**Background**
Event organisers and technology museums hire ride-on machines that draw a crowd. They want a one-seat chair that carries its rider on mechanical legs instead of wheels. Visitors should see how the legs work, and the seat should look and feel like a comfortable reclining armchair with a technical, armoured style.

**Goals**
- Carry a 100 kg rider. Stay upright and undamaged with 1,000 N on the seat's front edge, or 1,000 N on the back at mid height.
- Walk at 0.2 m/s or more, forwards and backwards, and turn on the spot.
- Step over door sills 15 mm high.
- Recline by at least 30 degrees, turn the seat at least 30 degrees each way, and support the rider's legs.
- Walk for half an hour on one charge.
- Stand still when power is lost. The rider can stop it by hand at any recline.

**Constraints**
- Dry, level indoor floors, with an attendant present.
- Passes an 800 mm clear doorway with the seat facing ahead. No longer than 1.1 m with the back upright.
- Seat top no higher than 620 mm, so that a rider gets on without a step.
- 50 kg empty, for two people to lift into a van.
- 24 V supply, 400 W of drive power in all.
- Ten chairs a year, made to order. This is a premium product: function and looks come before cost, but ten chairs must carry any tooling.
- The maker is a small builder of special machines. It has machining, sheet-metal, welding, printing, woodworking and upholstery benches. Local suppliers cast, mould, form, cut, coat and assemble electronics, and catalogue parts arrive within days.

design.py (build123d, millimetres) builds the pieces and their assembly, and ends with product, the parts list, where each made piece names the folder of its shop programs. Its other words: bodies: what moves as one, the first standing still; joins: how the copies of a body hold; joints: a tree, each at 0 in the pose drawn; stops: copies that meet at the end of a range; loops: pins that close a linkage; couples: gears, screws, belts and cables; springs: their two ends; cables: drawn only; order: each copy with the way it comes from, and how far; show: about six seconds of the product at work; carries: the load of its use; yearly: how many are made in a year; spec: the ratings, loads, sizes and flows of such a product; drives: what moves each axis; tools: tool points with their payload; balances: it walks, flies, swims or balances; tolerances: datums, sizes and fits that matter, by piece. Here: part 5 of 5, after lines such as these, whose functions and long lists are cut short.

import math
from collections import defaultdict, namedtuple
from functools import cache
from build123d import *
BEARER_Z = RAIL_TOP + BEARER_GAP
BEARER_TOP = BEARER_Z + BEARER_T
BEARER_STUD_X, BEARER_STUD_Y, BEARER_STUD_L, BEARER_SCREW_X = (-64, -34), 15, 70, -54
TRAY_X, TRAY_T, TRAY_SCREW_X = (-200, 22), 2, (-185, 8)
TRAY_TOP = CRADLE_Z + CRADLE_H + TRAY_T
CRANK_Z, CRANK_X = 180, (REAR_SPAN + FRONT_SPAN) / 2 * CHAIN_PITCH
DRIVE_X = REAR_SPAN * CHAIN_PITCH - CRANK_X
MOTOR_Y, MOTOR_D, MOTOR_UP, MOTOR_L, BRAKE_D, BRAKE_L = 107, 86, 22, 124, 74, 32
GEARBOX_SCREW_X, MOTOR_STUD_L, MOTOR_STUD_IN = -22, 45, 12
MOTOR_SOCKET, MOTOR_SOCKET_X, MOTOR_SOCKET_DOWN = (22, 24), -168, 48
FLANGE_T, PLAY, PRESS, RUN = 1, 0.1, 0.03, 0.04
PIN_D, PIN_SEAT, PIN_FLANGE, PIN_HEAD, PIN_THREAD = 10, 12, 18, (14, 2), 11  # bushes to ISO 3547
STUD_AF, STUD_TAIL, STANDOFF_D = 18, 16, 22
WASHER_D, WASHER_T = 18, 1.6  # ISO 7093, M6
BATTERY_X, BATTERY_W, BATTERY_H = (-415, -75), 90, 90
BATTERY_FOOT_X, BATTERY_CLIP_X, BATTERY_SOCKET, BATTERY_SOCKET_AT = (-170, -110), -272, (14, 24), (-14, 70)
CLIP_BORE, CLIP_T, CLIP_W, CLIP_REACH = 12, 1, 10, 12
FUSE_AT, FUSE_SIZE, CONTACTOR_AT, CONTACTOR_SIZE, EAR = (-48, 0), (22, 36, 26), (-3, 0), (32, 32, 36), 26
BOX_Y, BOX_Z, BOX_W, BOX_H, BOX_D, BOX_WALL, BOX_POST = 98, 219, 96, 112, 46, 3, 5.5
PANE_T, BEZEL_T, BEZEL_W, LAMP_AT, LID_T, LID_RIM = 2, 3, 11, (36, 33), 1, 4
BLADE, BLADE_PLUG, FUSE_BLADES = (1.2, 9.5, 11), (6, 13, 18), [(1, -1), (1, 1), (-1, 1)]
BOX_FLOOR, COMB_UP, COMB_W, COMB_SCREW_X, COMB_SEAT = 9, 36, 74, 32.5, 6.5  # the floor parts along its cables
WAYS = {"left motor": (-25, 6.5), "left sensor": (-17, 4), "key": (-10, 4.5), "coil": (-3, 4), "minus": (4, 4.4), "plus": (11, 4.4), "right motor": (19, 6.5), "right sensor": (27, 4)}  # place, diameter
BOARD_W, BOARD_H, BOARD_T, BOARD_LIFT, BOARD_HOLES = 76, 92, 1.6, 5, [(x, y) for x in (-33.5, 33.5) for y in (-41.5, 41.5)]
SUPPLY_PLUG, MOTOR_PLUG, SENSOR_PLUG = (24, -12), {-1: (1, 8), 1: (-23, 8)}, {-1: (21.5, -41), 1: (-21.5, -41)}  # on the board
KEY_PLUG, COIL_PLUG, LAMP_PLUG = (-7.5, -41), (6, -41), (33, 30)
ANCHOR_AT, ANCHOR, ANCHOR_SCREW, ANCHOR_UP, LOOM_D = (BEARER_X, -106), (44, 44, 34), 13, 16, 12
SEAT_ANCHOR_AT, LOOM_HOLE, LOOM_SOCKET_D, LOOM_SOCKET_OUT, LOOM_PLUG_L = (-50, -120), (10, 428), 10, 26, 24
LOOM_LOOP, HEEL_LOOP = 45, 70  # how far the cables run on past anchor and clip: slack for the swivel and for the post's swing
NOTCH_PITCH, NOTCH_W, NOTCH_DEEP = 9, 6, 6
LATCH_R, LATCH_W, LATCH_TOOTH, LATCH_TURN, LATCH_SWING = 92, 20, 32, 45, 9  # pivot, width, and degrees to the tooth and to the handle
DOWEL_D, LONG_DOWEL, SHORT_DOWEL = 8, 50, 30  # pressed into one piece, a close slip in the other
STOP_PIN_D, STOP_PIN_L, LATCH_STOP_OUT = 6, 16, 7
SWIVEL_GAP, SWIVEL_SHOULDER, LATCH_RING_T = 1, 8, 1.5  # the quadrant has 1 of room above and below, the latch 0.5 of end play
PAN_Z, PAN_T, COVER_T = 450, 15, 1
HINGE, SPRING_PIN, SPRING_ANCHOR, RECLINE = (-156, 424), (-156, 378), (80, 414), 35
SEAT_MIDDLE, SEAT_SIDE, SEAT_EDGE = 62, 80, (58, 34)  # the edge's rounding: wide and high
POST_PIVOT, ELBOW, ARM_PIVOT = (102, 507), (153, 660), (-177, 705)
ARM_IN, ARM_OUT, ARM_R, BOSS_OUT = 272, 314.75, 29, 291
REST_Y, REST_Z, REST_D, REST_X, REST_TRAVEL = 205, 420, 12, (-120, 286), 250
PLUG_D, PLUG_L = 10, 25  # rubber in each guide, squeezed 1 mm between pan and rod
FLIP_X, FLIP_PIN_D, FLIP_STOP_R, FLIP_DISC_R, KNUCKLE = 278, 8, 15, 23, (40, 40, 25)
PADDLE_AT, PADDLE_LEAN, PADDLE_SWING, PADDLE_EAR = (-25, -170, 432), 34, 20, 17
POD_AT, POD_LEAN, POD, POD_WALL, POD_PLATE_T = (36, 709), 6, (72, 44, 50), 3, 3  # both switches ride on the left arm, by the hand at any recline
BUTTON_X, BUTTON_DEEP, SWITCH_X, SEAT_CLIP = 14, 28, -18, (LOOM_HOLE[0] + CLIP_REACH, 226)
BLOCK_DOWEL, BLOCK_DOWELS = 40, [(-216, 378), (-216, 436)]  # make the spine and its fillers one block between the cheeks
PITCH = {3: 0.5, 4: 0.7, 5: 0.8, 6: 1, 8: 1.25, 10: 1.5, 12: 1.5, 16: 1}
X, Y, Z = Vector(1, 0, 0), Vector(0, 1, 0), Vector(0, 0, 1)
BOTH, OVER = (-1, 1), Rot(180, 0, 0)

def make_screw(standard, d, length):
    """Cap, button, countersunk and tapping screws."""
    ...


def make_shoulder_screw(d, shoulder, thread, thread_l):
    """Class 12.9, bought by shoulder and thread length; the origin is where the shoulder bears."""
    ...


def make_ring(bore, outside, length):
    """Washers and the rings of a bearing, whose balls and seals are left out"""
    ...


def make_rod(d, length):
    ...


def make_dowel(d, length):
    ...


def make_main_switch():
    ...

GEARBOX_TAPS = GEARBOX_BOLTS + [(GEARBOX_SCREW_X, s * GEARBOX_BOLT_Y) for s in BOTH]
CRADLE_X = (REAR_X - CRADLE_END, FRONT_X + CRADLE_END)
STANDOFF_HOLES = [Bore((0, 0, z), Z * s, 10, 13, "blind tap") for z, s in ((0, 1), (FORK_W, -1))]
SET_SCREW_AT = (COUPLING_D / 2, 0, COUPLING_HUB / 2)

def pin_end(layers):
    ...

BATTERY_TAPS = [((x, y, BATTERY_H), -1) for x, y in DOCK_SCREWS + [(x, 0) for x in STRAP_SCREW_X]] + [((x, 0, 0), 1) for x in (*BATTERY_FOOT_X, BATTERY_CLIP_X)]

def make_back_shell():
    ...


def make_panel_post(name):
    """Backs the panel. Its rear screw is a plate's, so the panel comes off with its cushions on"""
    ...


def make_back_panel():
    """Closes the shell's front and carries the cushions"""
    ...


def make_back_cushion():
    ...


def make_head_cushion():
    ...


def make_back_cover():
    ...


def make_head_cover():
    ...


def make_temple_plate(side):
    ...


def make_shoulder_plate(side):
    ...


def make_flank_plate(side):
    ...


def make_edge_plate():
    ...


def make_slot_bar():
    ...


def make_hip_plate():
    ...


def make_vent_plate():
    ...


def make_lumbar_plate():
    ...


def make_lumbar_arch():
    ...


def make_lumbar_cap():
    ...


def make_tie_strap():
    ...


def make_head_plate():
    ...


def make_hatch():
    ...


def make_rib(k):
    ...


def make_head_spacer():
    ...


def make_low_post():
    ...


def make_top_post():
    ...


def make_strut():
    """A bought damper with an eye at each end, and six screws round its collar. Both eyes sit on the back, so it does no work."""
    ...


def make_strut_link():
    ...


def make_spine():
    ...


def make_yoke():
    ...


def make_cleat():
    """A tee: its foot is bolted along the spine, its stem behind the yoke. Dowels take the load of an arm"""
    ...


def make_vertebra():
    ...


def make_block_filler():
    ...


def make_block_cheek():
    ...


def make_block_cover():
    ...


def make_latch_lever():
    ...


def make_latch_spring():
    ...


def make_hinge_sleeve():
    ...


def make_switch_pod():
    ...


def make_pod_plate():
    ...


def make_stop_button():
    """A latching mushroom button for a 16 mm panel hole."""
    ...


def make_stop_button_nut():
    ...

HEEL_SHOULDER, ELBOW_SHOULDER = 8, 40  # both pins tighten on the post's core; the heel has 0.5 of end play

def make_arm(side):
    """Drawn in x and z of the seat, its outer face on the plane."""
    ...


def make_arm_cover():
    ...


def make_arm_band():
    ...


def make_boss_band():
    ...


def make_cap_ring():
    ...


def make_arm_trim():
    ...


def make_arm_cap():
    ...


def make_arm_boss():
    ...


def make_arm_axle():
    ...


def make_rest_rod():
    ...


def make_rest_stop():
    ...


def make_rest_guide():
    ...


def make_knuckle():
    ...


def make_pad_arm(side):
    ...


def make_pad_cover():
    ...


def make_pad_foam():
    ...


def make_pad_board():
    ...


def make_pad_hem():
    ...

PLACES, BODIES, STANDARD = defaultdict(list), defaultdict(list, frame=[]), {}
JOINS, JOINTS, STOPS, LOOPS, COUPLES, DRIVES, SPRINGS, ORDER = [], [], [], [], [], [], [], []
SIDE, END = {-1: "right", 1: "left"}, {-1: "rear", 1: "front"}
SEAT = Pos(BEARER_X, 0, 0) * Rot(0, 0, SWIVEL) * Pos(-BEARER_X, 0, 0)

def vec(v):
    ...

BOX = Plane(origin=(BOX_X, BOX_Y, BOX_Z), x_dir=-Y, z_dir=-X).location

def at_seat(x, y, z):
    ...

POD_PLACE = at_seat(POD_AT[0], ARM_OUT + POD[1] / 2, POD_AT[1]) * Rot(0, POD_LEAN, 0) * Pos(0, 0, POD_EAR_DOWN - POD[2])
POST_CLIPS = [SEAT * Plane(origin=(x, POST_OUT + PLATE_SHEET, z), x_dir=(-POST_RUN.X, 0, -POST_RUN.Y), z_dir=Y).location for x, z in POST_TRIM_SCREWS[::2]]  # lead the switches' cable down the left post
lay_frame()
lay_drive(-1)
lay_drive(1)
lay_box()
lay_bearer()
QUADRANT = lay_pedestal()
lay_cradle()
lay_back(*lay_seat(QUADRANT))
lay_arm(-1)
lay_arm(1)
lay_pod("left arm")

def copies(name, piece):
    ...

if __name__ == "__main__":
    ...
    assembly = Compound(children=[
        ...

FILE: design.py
        *copies("Tapping screw 4.2x16", make_screw("TAPPING", 4.2, 16)),  # Tapping screw 4.2x16
        *copies("Switch pod", make_switch_pod()),  # Switch pod
        *copies("Main switch", make_main_switch()),  # Main switch
        *copies("Stop button", make_stop_button()),  # Stop button
        *copies("Stop button nut", make_stop_button_nut()),  # Stop button nut
        *copies("Pod plate", make_pod_plate()),  # Pod plate
        *copies("Tapping screw 4.2x13", make_screw("TAPPING", 4.2, 13)),  # Tapping screw 4.2x13
        *copies("Tapping screw 4.2x19", make_screw("TAPPING", 4.2, 19)),  # Tapping screw 4.2x19
        *copies("Rest guide", make_rest_guide()),  # Rest guide
        *copies("Brake plug", make_rod(PLUG_D, PLUG_L)),  # Brake plug
        *copies("Button screw M6x50", make_screw("ISO7380", 6, 50)),  # Button screw M6x50
        *copies("Pad board", make_pad_board()),  # Pad board
        *copies("Pad foam", make_pad_foam()),  # Pad foam
        *copies("Pad cover", make_pad_cover()),  # Pad cover
        *copies("Pad hem", make_pad_hem()),  # Pad hem
        *copies("Right pad arm", make_pad_arm(-1)),  # Right pad arm
        *copies("Left pad arm", make_pad_arm(1)),  # Left pad arm
        *copies("Knuckle", make_knuckle()),  # Knuckle
        *copies("Stop pin", make_dowel(STOP_PIN_D, STOP_PIN_L)),  # Stop pin
        *copies("Rest rod", make_rest_rod()),  # Rest rod
        *copies("Button screw M6x16", make_screw("ISO7380", 6, 16)),  # Button screw M6x16
        *copies("Flip pin", make_shoulder_screw(FLIP_PIN_D, 4, 6, 13)),  # Flip pin
        *copies("Rest stop", make_rest_stop()),  # Rest stop
        *copies("Latch spring", make_latch_spring()),  # Latch spring
        *copies("Latch lever", make_latch_lever()),  # Latch lever
        *copies("Cap screw M5x6", make_screw("ISO4762", 5, 6)),  # Cap screw M5x6
        *copies("Latch ring", make_ring(PIN_D + PLAY, 16, LATCH_RING_T)),  # Latch ring
        *copies("Swivel pin", make_shoulder_screw(PIN_D, SWIVEL_SHOULDER, 8, 13)),  # Swivel pin
        *copies("Spine", make_spine()),  # Spine
        *copies("Cleat", make_cleat()),  # Cleat
        *copies("Cap screw M6x60", make_screw("ISO4762", 6, 60)),  # Cap screw M6x60
        *copies("Short dowel", make_dowel(DOWEL_D, SHORT_DOWEL)),  # Short dowel
        *copies("Yoke", make_yoke()),  # Yoke
        *copies("Button screw M6x35", make_screw("ISO7380", 6, 35)),  # Button screw M6x35
        *copies("Lower rib", make_rib(0)),  # Lower rib
        *copies("Button screw M4x10", make_screw("ISO7380", 4, 10)),  # Button screw M4x10
        *copies("Upper rib", make_rib(1)),  # Upper rib
        *copies("Vertebra", make_vertebra()),  # Vertebra
        *copies("Button screw M4x18", make_screw("ISO7380", 4, 18)),  # Button screw M4x18
        *copies("Back shell", make_back_shell()),  # Back shell
        *copies("Right temple plate", make_temple_plate(-1)),  # Right temple plate
        *copies("Right shoulder plate", make_shoulder_plate(-1)),  # Right shoulder plate
        *copies("Right flank plate", make_flank_plate(-1)),  # Right flank plate
        *copies("Edge plate", make_edge_plate()),  # Edge plate
        *copies("Slot bar", make_slot_bar()),  # Slot bar
        *copies("Cap screw M4x16", make_screw("ISO4762", 4, 16)),  # Cap screw M4x16
        *copies("Hip plate", make_hip_plate()),  # Hip plate
        *copies("Left temple plate", make_temple_plate(1)),  # Left temple plate
        *copies("Left shoulder plate", make_shoulder_plate(1)),  # Left shoulder plate
        *copies("Left flank plate", make_flank_plate(1)),  # Left flank plate
        *copies("Vent plate", make_vent_plate()),  # Vent plate
        *copies("Lumbar plate", make_lumbar_plate()),  # Lumbar plate

        *copies("Lumbar arch", make_lumbar_arch()),  # Lumbar arch
        *copies("Lumbar cap", make_lumbar_cap()),  # Lumbar cap
        *copies("Tie strap", make_tie_strap()),  # Tie strap
        *copies("Head spacer", make_head_spacer()),  # Head spacer
        *copies("Head plate", make_head_plate()),  # Head plate
        *copies("Hatch", make_hatch()),  # Hatch
        *copies("Low post", make_low_post()),  # Low post
        *copies("Top post", make_top_post()),  # Top post
        *copies("Strut", make_strut()),  # Strut
        *copies("Strut link", make_strut_link()),  # Strut link
        *copies("Button screw M5x20", make_screw("ISO7380", 5, 20)),  # Button screw M5x20
        *copies("Button screw M5x45", make_screw("ISO7380", 5, 45)),  # Button screw M5x45
        *copies("Back panel", make_back_panel()),  # Back panel
        *copies("Lumbar post", make_panel_post("Lumbar post")),  # Lumbar post
        *copies("Chest post", make_panel_post("Chest post")),  # Chest post
        *copies("Shoulder post", make_panel_post("Shoulder post")),  # Shoulder post
        *copies("Head post", make_panel_post("Head post")),  # Head post
        *copies("Tapping screw 3.5x13", make_screw("TAPPING", 3.5, 13)),  # Tapping screw 3.5x13
        *copies("Back cushion", make_back_cushion()),  # Back cushion
        *copies("Back cover", make_back_cover()),  # Back cover
        *copies("Head cushion", make_head_cushion()),  # Head cushion
        *copies("Head cover", make_head_cover()),  # Head cover
        *copies("Block dowel", make_dowel(DOWEL_D, BLOCK_DOWEL)),  # Block dowel
        *copies("Block filler", make_block_filler()),  # Block filler
        *copies("Block cover", make_block_cover()),  # Block cover
        *copies("Cap screw M6x12", make_screw("ISO4762", 6, 12)),  # Cap screw M6x12
        *copies("Hinge sleeve", make_hinge_sleeve()),  # Hinge sleeve
        *copies("Block cheek", make_block_cheek()),  # Block cheek
        *copies("Button screw M8x75", make_screw("ISO7380", 8, 75)),  # Button screw M8x75
        *copies("Arm axle", make_arm_axle()),  # Arm axle
        *copies("Arm boss", make_arm_boss()),  # Arm boss
        *copies("Boss band", make_boss_band()),  # Boss band
        *copies("Right arm", make_arm(-1)),  # Right arm
        *copies("Arm trim", make_arm_trim()),  # Arm trim
        *copies("Arm cover", make_arm_cover()),  # Arm cover
        *copies("Arm band", make_arm_band()),  # Arm band
        *copies("Arm cap", make_arm_cap()),  # Arm cap
        *copies("Cap ring", make_cap_ring()),  # Cap ring
        *copies("Elbow pin", make_shoulder_screw(PIN_D, ELBOW_SHOULDER, 8, 9)),  # Elbow pin
        *copies("Washer M8", make_ring(8.4, 16, 1.6)),  # Washer M8
        *copies("Button screw M8x70", make_screw("ISO7380", 8, 70)),  # Button screw M8x70
        *copies("Left arm", make_arm(1)),  # Left arm
    ])

AL, AL_HARD, AL_SHEET, STAINLESS, C45, ALLOY = "aluminium 6061-T6", "aluminium 7075-T6", "aluminium 5052-H32", "stainless steel 304", "steel C45", "alloy steel 42CrMo4"
LINK, PLATE, WHITE, CLOTH = "#6f6b68 aluminium", "#8e8b85 steel", "#d9d8d6 plastic", "#141418 fabric"


def male(d, z0, z1):
    return {"male": True, "d": d, "pitch": PITCH[d], "from": [0, 0, z0], "to": [0, 0, z1]}


def female(d, start, along, depth):
    return {"male": False, "d": d, "pitch": PITCH[d], "from": vec(Vector(start)), "to": vec(Vector(start) + along * depth)}


def made(name, material, finish, **more):
    return {name: {"folder": name.lower().replace(" ", "_"), "material": material, "finish": finish, **more}}


def shoulder_screw(d, shoulder, thread, thread_l):
    return {"bought": f"shoulder screw {d} x {shoulder}, M{thread} x {thread_l}", "material": ALLOY, "finish": "zinc steel", "threads": [male(thread, 0, -thread_l)]}


GEARMOTOR = "DC gear motor 24 V 200 W, worm 50:1, braked, Hall sensor"
GAS_SPRING = "lockable gas spring 28/10, 1000 N, rigid locking 10 kN, with Bowden release head"
BEARING = "sealed ball bearing 15 x 32 x 9 with snap ring, 6002-2RS-NR C3"
PADDLE = "Bowden release lever with return spring"
BOUGHT = {
    **{name: {"bought": designation, "finish": "zinc steel"} for name, designation in STANDARD.items()},
    "Washer M6": {"bought": "large washer 6.4 x 18 x 1.6, ISO 7093", "material": "mild steel S235", "finish": "zinc steel"},
    "Washer M8": {"bought": "ISO7089 M8"},
    "Set screw": {"bought": "ISO4026 M6x12"},
    "Web screw": {"bought": "flanged button screw M8 x 20, 10.9", "material": ALLOY, "finish": "zinc steel", "threads": [male(8, 0, -20)]},
    "Threaded rod": {"bought": "ROD M6x175"},
    "Bearer stud": {"bought": f"ROD M6x{BEARER_STUD_L}"},
    "Motor stud": {"bought": f"ISO4026 M6x{MOTOR_STUD_L}"},
    "Long dowel": {"bought": f"ISO2338 {DOWEL_D}x{LONG_DOWEL}"},
    "Short dowel": {"bought": f"ISO2338 {DOWEL_D}x{SHORT_DOWEL}"},
    "Block dowel": {"bought": f"ISO2338 {DOWEL_D}x{BLOCK_DOWEL}"},
    "Latch ring": {"bought": f"shim ring {PIN_D} x 16 x {LATCH_RING_T}, DIN 988", "material": "spring steel", "finish": "steel"},
    "Stop pin": {"bought": f"ISO2338 {STOP_PIN_D}x{STOP_PIN_L}"},
    "Bearing outer ring": {"bought": BEARING, "material": "bearing steel 100Cr6", "finish": "steel", "grams": 23},
    "Bearing inner ring": {"bought": BEARING, "material": "bearing steel 100Cr6", "finish": "steel", "grams": 10},
    "Pin bush": {"bought": "PTFE-lined flanged bush 10 x 12 x 9, ISO 3547", "material": "mild steel S235", "finish": "zinc steel"},
    "Pivot bush": {"bought": "PTFE-lined flanged bush 12 x 14 x 9, ISO 3547", "material": "mild steel S235", "finish": "zinc steel"},
    "Coupling hub": {"bought": "Oldham coupling hub 45, bore 15 with keyway", "material": AL_HARD, "finish": "#2a2a2c aluminium", "threads": [female(6, SET_SCREW_AT, -X, 13)]},
    "Coupling disc": {"bought": "Oldham coupling disc 45, 30 N m, 2 mm offset", "material": "acetal (POM)", "finish": "black plastic"},
    "Motor plug": {"bought": "keyed plug, 2 x 20 A and 5 signal contacts", "material": "PA6", "finish": "black plastic"},
    "Battery plug": {"bought": "keyed plug, 2 x 60 A", "material": "PA6", "finish": "black plastic"},
    "Blade plug": {"bought": "insulated blade receptacle 9.5, 50 A", "material": "PA6", "finish": "black plastic"},
    "Loom socket": {"bought": "keyed round socket, 3 x 4 A", "material": "PA6", "finish": "black plastic"},
    "Loom plug": {"bought": "keyed round plug, 3 x 4 A", "material": "PA6", "finish": "black plastic"},
    "Cable clip": {"bought": "P-clip 12", "material": "PA6", "finish": "black plastic"},
    "Staple": {"bought": "upholstery staple 10 x 8", "material": "mild steel S235", "finish": "zinc steel"},
    "Seat piping": {"bought": "upholstery piping cord 4", "material": "fabric", "finish": CLOTH},
    "Main switch": {"bought": "SWITCH rocker"},
    "Lamp": {"bought": "LED 5", "finish": "#3a7bff plastic"},
    "Shim": {"bought": "shim ring 15 x 19 x 0.5", "material": "spring steel", "finish": "steel"},
    "Crank key": {"bought": "parallel key DIN 6885 B 5x5x16", "material": C45, "finish": "steel"},
    "Drive key": {"bought": "parallel key DIN 6885 B 5x5x32", "material": C45, "finish": "steel"},
    "Rear chain": {"bought": "roller chain 06B-1, 72 links", "material": C45, "finish": "blackened steel", "grams": 280},
    "Front chain": {"bought": "roller chain 06B-1, 78 links", "material": C45, "finish": "blackened steel", "grams": 305},
    "Flip pin": shoulder_screw(FLIP_PIN_D, 4, 6, 13),
    "Heel pin": shoulder_screw(PIN_D, HEEL_SHOULDER, 8, 9),
    "Elbow pin": shoulder_screw(PIN_D, ELBOW_SHOULDER, 8, 9),
    "Swivel pin": shoulder_screw(PIN_D, SWIVEL_SHOULDER, 8, 13),
    "Brake plug": {"bought": "rubber cord 10 x 25, 70 Shore", "material": "rubber NBR", "finish": "black rubber"},
    "Heat pad": {"bought": "thermal gap pad 48 x 18 x 6, insulating, squeezed to 5", "material": "silicone", "finish": "grey rubber"},
    "Tee nut": {"bought": "tee nut M6 x 12", "material": "mild steel S235", "finish": "zinc steel", "threads": [female(6, (0, 0, 1.2), -Z, 13.2)]},
    "Grommet": {"bought": "cable grommet 10 x 5", "material": "rubber EPDM", "finish": "black rubber"},
    "Gearmotor": {"bought": GEARMOTOR, "material": "aluminium A380", "finish": "#34363a paint", "grams": 3900, "threads": [female(6, (x, y, BEARER_Z - CRANK_Z), -Z, 14) for x, y in GEARBOX_TAPS]},
    "Gearmotor output": {"bought": GEARMOTOR, "material": C45, "finish": "blackened steel", "grams": 300},
    "Battery": {"bought": "Li-ion battery pack 24 V 15 Ah 40 A with protection, thermistor and charging socket", "material": "ABS", "finish": "black plastic", "grams": 2900,
                "threads": [female(5, p, Z * s, 10) for p, s in BATTERY_TAPS]},
    "Fuse": {"bought": "blade fuses 40 A and 2 A in a holder with a common feed", "material": "PA6", "finish": "black plastic", "grams": 30},
    "Contactor": {"bought": "power relay 24 V 80 A with coil diode", "material": "PA6", "finish": "black plastic", "grams": 60},
    "Stop button": {"bought": "emergency stop switch 24 V 3 A, latching, 16 mm", "material": "PC", "finish": "red plastic", "grams": 25, "threads": [male(16, 0, -12)]},
    "Stop button nut": {"bought": "panel nut M16 x 1", "material": "PA6", "finish": "black plastic", "threads": [female(16, (0, 0, 4), -Z, 4)]},
    "Gas spring": {"bought": GAS_SPRING, "material": "mild steel S235", "finish": "black paint", "grams": 400},
    "Gas spring rod": {"bought": GAS_SPRING, "material": C45, "finish": "chrome", "grams": 130},
    "Paddle base": {"bought": PADDLE, "material": "PA6-GF30", "finish": "black plastic", "grams": 30},
    "Paddle": {"bought": PADDLE, "material": "PA6-GF30", "finish": "black plastic", "grams": 40},
    "Strut": {"bought": "oil damper 28 x 290 with eyes", "material": "stainless steel 304", "finish": PLATE, "grams": 380},
}
# 42CrMo4 is bought quenched and tempered, about 30 HRC; the webs are cut from ground flat stock, the links and the spine from precision plate
MADE = {
    **made("Rail", AL, "aluminium"),
    **made("Nut plate", AL, "aluminium"),
    **made("Riser", "aluminium 6063-T6", "aluminium"),
    **made("Rear cross tube", "aluminium 6063-T6", "aluminium"),
    **made("Front cross tube", "aluminium 6063-T6", "aluminium"),
    **made("Chain keeper", "acetal (POM)", "black plastic"),
    **made("Bearer", AL_HARD, "aluminium"),
    **made("Tube spacer", AL, "aluminium"),
    **made("Bearer spacer", AL, "aluminium"),
    **made("Hanger tie", AL, "aluminium"),
    **made("Cradle bar", AL, "aluminium"),
    **made("Hanger", AL, "aluminium"),
    **made("Foot spacer", AL, "aluminium"),
    **made("Roller core", AL, "aluminium"),
    **made("Board spacer", AL, "aluminium"),
    **made("Head spacer", AL, "aluminium"),
    **made("Low post", AL, "aluminium"),
    **made("Top post", AL, "aluminium"),
    **made("Rest stop", AL, "aluminium"),
    **made("Tray", AL_SHEET, "aluminium"),
    **made("Dock plate", AL_SHEET, "aluminium"),
    **made("Battery strap", AL_SHEET, "aluminium"),
    **made("Box back", AL_SHEET, "aluminium"),
    **made("Box lid", AL_SHEET, "aluminium"),
    **made("Box bezel", AL_SHEET, "aluminium"),
    **made("Side plate", AL_HARD, "#66635f aluminium"),
    **made("Foot cheek", AL_HARD, "aluminium"),
    **made("Crank web", ALLOY, "#6f6b68 steel"),
    **made("Upper coupler", AL_HARD, LINK),
    **made("Lower coupler", AL_HARD, LINK),
    **made("Inner rocker", AL_HARD, LINK),
    **made("Outer rocker", AL_HARD, LINK),
    **made("Upper triangle", AL_HARD, LINK),
    **made("Foot triangle", AL_HARD, LINK),
    **made("Crankshaft", ALLOY, "blackened steel"),
    **made("Drive shaft", ALLOY, "blackened steel"),
    **made("Crank pin", ALLOY, "blackened steel"),
    **made("Sprocket", ALLOY, "blackened steel"),
    **made("Spindle", ALLOY, "blackened steel"),
    **made("Hinge sleeve", ALLOY, "blackened steel"),
    **made("Anchor sleeve", ALLOY, "blackened steel"),
    **made("Arm axle", ALLOY, "blackened steel"),
    **made("Short stud", ALLOY, "blackened steel", threads=[male(10, -1.35, -STUD_TAIL)]),
    **made("Long stud", ALLOY, "blackened steel", threads=[male(10, -1.35, -STUD_TAIL)]),
    **made("Standoff", AL_HARD, "aluminium", threads=[female(10, h.at, h.along, h.depth) for h in STANDOFF_HOLES]),
    **made("Short spacer", C45, "blackened steel"),
    **made("Long spacer", C45, "blackened steel"),
    **made("Rest rod", "hardened shaft steel", "steel"),
    **made("Hub", AL_HARD, "aluminium"),
    **made("Quadrant", AL_HARD, "#2a2a2c aluminium"),
    **made("Thrust bush", "phosphor bronze", "bronze"),
    **made("Swivel bush", "phosphor bronze", "bronze"),
    **made("Roller", "acetal (POM)", "black plastic"),
    **made("Control box", "PETG", "black plastic"),
    **made("Loom anchor", "PETG", "black plastic"),
    **made("Vertebra", "PETG", "dark grey plastic"),
    **made("Box pane", "acrylic", "#1c1c2c plastic"),
    **made("Board", "FR4", "green"),
    **made("Right carrier", "structural steel S355", "black paint"),
    **made("Right pad arm", "mild steel S235", "black paint"),
    **made("Right arm", "PETG", WHITE),
    **made("Right post", "PETG", WHITE),
    **made("Right temple plate", STAINLESS, PLATE),
    **made("Right shoulder plate", STAINLESS, PLATE),
    **made("Right flank plate", STAINLESS, PLATE),
    **made("Left carrier", "structural steel S355", "black paint"),
    **made("Left pad arm", "mild steel S235", "black paint"),
    **made("Left arm", "PETG", WHITE),
    **made("Left post", "PETG", WHITE),
    **made("Left temple plate", STAINLESS, PLATE),
    **made("Left shoulder plate", STAINLESS, PLATE),
    **made("Left flank plate", STAINLESS, PLATE),
    **made("Post bracket", "structural steel S355", "black paint"),
    **made("Pedestal", AL, "black paint"),
    **made("Arm cap", "acetal (POM)", WHITE),
    **made("Arm boss", "acetal (POM)", WHITE),
    **made("Post trim", STAINLESS, "#c4c2be steel"),
    **made("Arm trim", STAINLESS, PLATE),
    **made("Edge plate", STAINLESS, PLATE),
    **made("Slot bar", STAINLESS, PLATE),
    **made("Hip plate", STAINLESS, PLATE),
    **made("Vent plate", STAINLESS, PLATE),
    **made("Lumbar plate", STAINLESS, PLATE),
    **made("Lumbar arch", STAINLESS, PLATE),
    **made("Strut link", STAINLESS, PLATE),
    **made("Head plate", AL_SHEET, "aluminium"),
    **made("Hatch", AL_SHEET, "aluminium"),
    **made("Tie strap", AL_SHEET, "aluminium"),
    **made("Lumbar cap", AL_SHEET, "white paint"),
    **made("Lower rib", AL_SHEET, "aluminium"),
    **made("Upper rib", AL_SHEET, "aluminium"),
    **made("Spine", AL_HARD, "black paint"),
    **made("Yoke", AL_HARD, "black paint"),
    **made("Block filler", AL_HARD, "black paint"),
    **made("Block cheek", AL_HARD, "black paint"),
    **made("Block cover", AL_SHEET, "black paint"),
    **made("Knuckle", AL, "black paint"),
    **made("Rest guide", AL, "#2a2a2c aluminium"),
    **made("Back shell", "ABS", WHITE),
    **made("Back panel", "ABS", "black plastic"),
    **made("Back cushion", "foam", CLOTH),
    **made("Head cushion", "foam", CLOTH),
    **made("Seat foam", "foam", "grey foam"),
    **made("Pad foam", "foam", "grey foam"),
    **made("Seat cover", "fabric", CLOTH),
    **made("Pad cover", "fabric", CLOTH),
    **made("Seat pan", "plywood", "black paint"),
    **made("Pad board", "plywood", "black paint"),
    **made("Seat hem", "fabric", CLOTH),
    **made("Pad hem", "fabric", CLOTH),
    **made("Back cover", "fabric", CLOTH),
    **made("Head cover", "fabric", CLOTH),
    **made("Leg pin", ALLOY, "blackened steel", threads=[male(6, pin_end(1) + WASHER_T, pin_end(1) + PIN_THREAD)]),
    **made("Knee pin", ALLOY, "blackened steel", threads=[male(6, pin_end(2) + WASHER_T, pin_end(2) + PIN_THREAD)]),
    **made("Chain guide", "acetal (POM)", "black plastic"),
    **made("Strap plate", AL_SHEET, "aluminium"),
    **made("Cable comb", "PETG", "black plastic"),
    **made("Switch pod", "PETG", "black plastic"),
    **made("Pod plate", AL_SHEET, "black paint"),
    **made("Latch lever", "mild steel S235", "black paint"),
    **made("Latch spring", "spring steel", "steel"),
    **made("Cleat", AL, "black paint"),
    **made("Lumbar post", "acetal (POM)", "black plastic"),
    **made("Chest post", "acetal (POM)", "black plastic"),
    **made("Shoulder post", "acetal (POM)", "black plastic"),
    **made("Head post", "acetal (POM)", "black plastic"),
    **made("Post core", AL_HARD, "#d9d8d6 paint"),
    **made("Heel washer", "acetal (POM)", WHITE),
    **made("Arm cover", AL_SHEET, "aluminium"),
    **made("Arm band", AL_SHEET, "black paint"),
    **made("Boss band", STAINLESS, PLATE),
    **made("Cap ring", STAINLESS, PLATE),
}


def cable(d, colour, corners, body="frame", place=Location()):
    """Straight runs between corners, each corner turned at a little over three diameters."""
    corners, radius = [(place * Pos(p)).position for p in corners], 3.3 * d
    runs = [(b - a).normalized() for a, b in zip(corners, corners[1:])]
    points = [(corners[0], runs[0])]
    for corner, before, after in zip(corners[1:], runs, runs[1:]):
        setback = radius * math.tan(math.radians(before.get_angle(after) / 2))
        points += [(corner - before * setback, before), (corner + after * setback, after)]
    return {"d": d, "finish": colour + " rubber", "through": [[body, vec(p), vec(w)] for p, w in points + [(corners[-1], runs[-1])]]}


def joined(first, *others):
    return {**first, "through": first["through"] + [p for other in others for p in other["through"]]}


def in_box(*points):
    return [tuple((BOX * Pos(p)).position) for p in points]


def from_box(name, plug, z, sag=0):
    """From a plug on the board, out through the comb and down to height z; sag: how far it lies under the others."""
    x, level, (u, v) = WAYS[name][0], COMB_UP - sag, plug
    mouth = (x, BOX_FLOOR + 4 - BOX_H / 2, COMB_UP)
    inside = [(u, v, level), (x, -30, level), mouth] if sag else [(u, v, COMB_UP), mouth] if v > -30 else [(u, v, 11), (x, v + 13, COMB_UP)]
    return in_box((u, v, BOARD_LIFT + BOARD_T), *inside, (x, z - BOX_Z, COMB_UP))


def to_motor(side, kind, plugs, s):
    """The right motor's cables cross under the battery, in its clip."""
    name, x, y, z = f"{SIDE[side]} {kind}", DRIVE_X + MOTOR_SOCKET_X - MOTOR_SOCKET[0] / 2, side * (MOTOR_Y + 5 * s), TRAY_TOP - CLIP_DOWN
    across = [(BATTERY_CLIP_X - CLIP_REACH - 2.7 * s, v, z) for v in (40, -25)] if side < 0 else []
    return cable(WAYS[name][1], "black" if kind == "motor" else "grey", from_box(name, plugs[side], z) + across + [(x - 35, y, z + 5), (x, y, z + 5)])


def under_tray(name, colour, plug, i, j, onward, sag=0):
    """Forward through the clips between the cradle's bars."""
    y, z = CLIP_REACH + 2.4 * i, TRAY_TOP - TRAY_T - CLIP_DOWN + 2.4 * j
    return cable(WAYS[name][1], colour, from_box(name, plug, z, sag) + [(CRADLE_X[0] + 4 * i, y, z), (TRAY_X[1] - 14, y, z), (*onward[0][:2], z), *onward])


def over(of, i, j, z):
    """Down from height z into a plug on the fuse holder or the contactor."""
    (x, y), (length, width, height) = of
    return [(x + i * length / 4, y + j * width / 4, level) for level in (z, TRAY_TOP + height + BLADE_PLUG[2])]


FUSE, CONTACTOR = (FUSE_AT, FUSE_SIZE), (CONTACTOR_AT, CONTACTOR_SIZE)
LOOM_Z, SEAT_LOOM_Z, CLIP_DOWN, COIL_END = BEARER_TOP + ANCHOR_UP, PAN_Z - ANCHOR_UP, CLIP_T + CLIP_BORE / 2, (30, -4, 190)
POLE_X, POLE_Y, POLE_Z = BATTERY_X[1] + 16, BATTERY_SOCKET_AT[0], TRAY_TOP + BATTERY_SOCKET_AT[1]
# Supply
#   24 V, 40 A: battery plug - 40 A fuse - contactor - board J1, on 4 mm2 cores; the battery's minus goes straight to J1.
#   24 V, 2 A, key line: 2 A fuse - J8 - J7 - loom plug - main switch - J7; 3 x 0.5 mm2. It feeds converter U6.
#   24 V, 2 A, run line: key line - stop button - J7. It feeds the contactor's coil (J8, switch Q3), both brakes, converter U8 and the precharge R30.
#     Either switch thus opens the contactor, closes the brakes and clears latch U7, which shuts both bridges, each way by itself.
#     Supervisor U9 also clears the latch at power-on, when the controller's heartbeat fails, and at the controller's word (radio lost, a bridge at fault).
#     The controller sets the latch only on a fresh command, with the bus precharged; a bus that stays up after a stop shows it a welded contact.
#     Bridges and brakes need that command held as well: a reset opens all eight FETs and closes the brakes.
#   3.3 V, 1 A: converter U6, for the radio controller U5, the current limit, the Hall sensors and the lamp (its plug D4).
#   12 V, 1 A: converter U8, for the gate drivers U11 to U14.
#   Right motor: Q11, Q12, Q15, Q16 (60 V, 100 A) - J2; left: Q13, Q14, Q17, Q18 - J3; 2 x 1.5 mm2. Shunts R1 and R2 and comparator U1 cut each bridge off at 15 A.
#   Right brake (0.4 A) and Hall sensor: switch Q1 and one input - J4; left: Q2 and one input - J5; 5 x 0.25 mm2. One plug on each motor takes both cables.
#   The rider steers with a bought radio handset, which is not drawn
CABLES = [
    cable(4.4, "red", [(POLE_X, POLE_Y + 5, POLE_Z), *over(FUSE, 1, -1, POLE_Z)]),
    cable(4.4, "red", over(FUSE, 1, 1, POLE_Z)[::-1] + over(CONTACTOR, -1, 1, POLE_Z)),
    under_tray("plus", "red", (SUPPLY_PLUG[0] + 3.6, SUPPLY_PLUG[1]), 1, 1, [(37, 12, POLE_Z), *over(CONTACTOR, 1, 1, POLE_Z)], 7),
    under_tray("minus", "black", (SUPPLY_PLUG[0] - 3.6, SUPPLY_PLUG[1]), 1, -1, [(52, POLE_Y - 6, POLE_Z), (POLE_X, POLE_Y - 6, POLE_Z)], 7),
    under_tray("coil", "grey", COIL_PLUG, -1, 1, [COIL_END]),
    *[cable(2, colour, [COIL_END, (*COIL_END[:2], z), *over(of, i, j, z)]) for colour, of, i, j, z in (("red", CONTACTOR, 1, -1, 204), ("black", CONTACTOR, -1, -1, 210), ("red", FUSE, -1, 1, 222))],
    *[to_motor(side, *lead) for side in BOTH for lead in (("motor", MOTOR_PLUG, 1), ("sensor", SENSOR_PLUG, -1))],
    under_tray("key", "black", KEY_PLUG, -1, -1, [(42, -30, 205), (42, ANCHOR_AT[1], LOOM_Z), (ANCHOR_AT[0] + LOOM_SOCKET_OUT + LOOM_PLUG_L, ANCHOR_AT[1], LOOM_Z)]),
    joined(cable(LOOM_D, "black", [(ANCHOR_AT[0] - dx, ANCHOR_AT[1], LOOM_Z) for dx in (0, LOOM_LOOP)]),
           cable(LOOM_D, "black", [(SEAT_ANCHOR_AT[0] - dx, SEAT_ANCHOR_AT[1], SEAT_LOOM_Z) for dx in (LOOM_LOOP, 0)], "seat", SEAT)),
    # on to the pod: under the pan and up the left post, with a loop over the heel's axis and one over the elbow's
    joined(cable(4.5, "black", [(*SEAT_ANCHOR_AT, SEAT_LOOM_Z), (LOOM_HOLE[0], SEAT_ANCHOR_AT[1], SEAT_LOOM_Z), (LOOM_HOLE[0], -50, LOOM_HOLE[1]), (LOOM_HOLE[0], 110, LOOM_HOLE[1]),
                                *[(LOOM_HOLE[0], y, PAN_Z - CLIP_DOWN) for y in (170, SEAT_CLIP[1] + HEEL_LOOP)]], "seat", SEAT),
           cable(4.5, "black", [*[(clip * Pos(x, CLIP_REACH, CLIP_DOWN)).position for clip, x in zip(POST_CLIPS, (8, -16))], at_seat(ELBOW[0] + 6, ARM_OUT + 20, ELBOW[1] - 28).position], "left post"),
           cable(4.5, "black", [(96, 0, -3), (BUTTON_X, 0, -26), (BUTTON_X, 0, POD[2] - BUTTON_DEEP)], "left arm", POD_PLACE)),
    *[cable(2, "red", [(x, 3.5 * s, POD[2] - deep) for x, deep in ((SWITCH_X, 17.1), (SWITCH_X, 40), (BUTTON_X - 4, 40), (BUTTON_X - 4, BUTTON_DEEP))], "left arm", POD_PLACE) for s in BOTH],
    *[cable(1.2, colour, in_box((LAMP_AT[0] + dx, LAMP_AT[1], BOX_D - 5), (LAMP_PLUG[0], LAMP_PLUG[1] + dx, BOARD_LIFT + BOARD_T))) for colour, dx in (("red", 1.25), ("black", -1.25))],
    # the Bowden cable that unlocks the gas spring
    joined(cable(5, "black", [(PADDLE_AT[0] - 15, PADDLE_AT[1], 424), (-90, PADDLE_AT[1], 424), (-110, -110, 400)], "seat", SEAT),
           cable(5, "black", [(SPRING_PIN[0] + 20, 0, 358), (SPRING_PIN[0] + 20, 0, SPRING_PIN[1] - 4.5)], "gas spring rod", SEAT)),
]
product = {
    "name": "Multi-legged walking chair",
    "yearly": 10,
    "pieces": {**MADE, **BOUGHT},
    "bodies": dict(BODIES),
    "joins": JOINS,
    "joints": JOINTS,
    "stops": STOPS,
    "loops": LOOPS,
    "couples": COUPLES,
    "drives": DRIVES,
    "springs": SPRINGS,
    "balances": True,  # it walks: the feet lift in turn
    "tools": [{"on": "Seat pan-1", "at": vec(at_seat(0, 0, PAN_Z + SEAT_SIDE + SEAT_EDGE[1]).position), "payload_kg": 100}],
    "carries": [{"on": ["Seat pan-1"], "newtons": 1000}],
    "tolerances": {"together": [["Hub", "Left carrier"], ["Hub", "Right carrier"], ["Yoke", "Cleat"], ["Spine", "Block filler"]]},  # their dowel holes are reamed in line
    "cables": CABLES,
    "order": ORDER,
    "show": [
        {"move": {"right drive": 720, "left drive": 720}, "seconds": 3, "steady": True},
        {"move": {"right drive": 1080, "left drive": 360}, "seconds": 1.5, "steady": True},
        {"move": {"swivel latch": LATCH_SWING, "paddle": PADDLE_SWING}, "seconds": 0.4},
        {"move": {"recline": 30, "leg rest": REST_TRAVEL, "swivel": 3 * NOTCH_PITCH}, "seconds": 1.2},
        {"move": {"pad flip": 180, "paddle": 0, "swivel latch": 0}, "seconds": 1},
    ],
    "spec": {"grams": 50000, "volts": 24, "watts": 400},
}
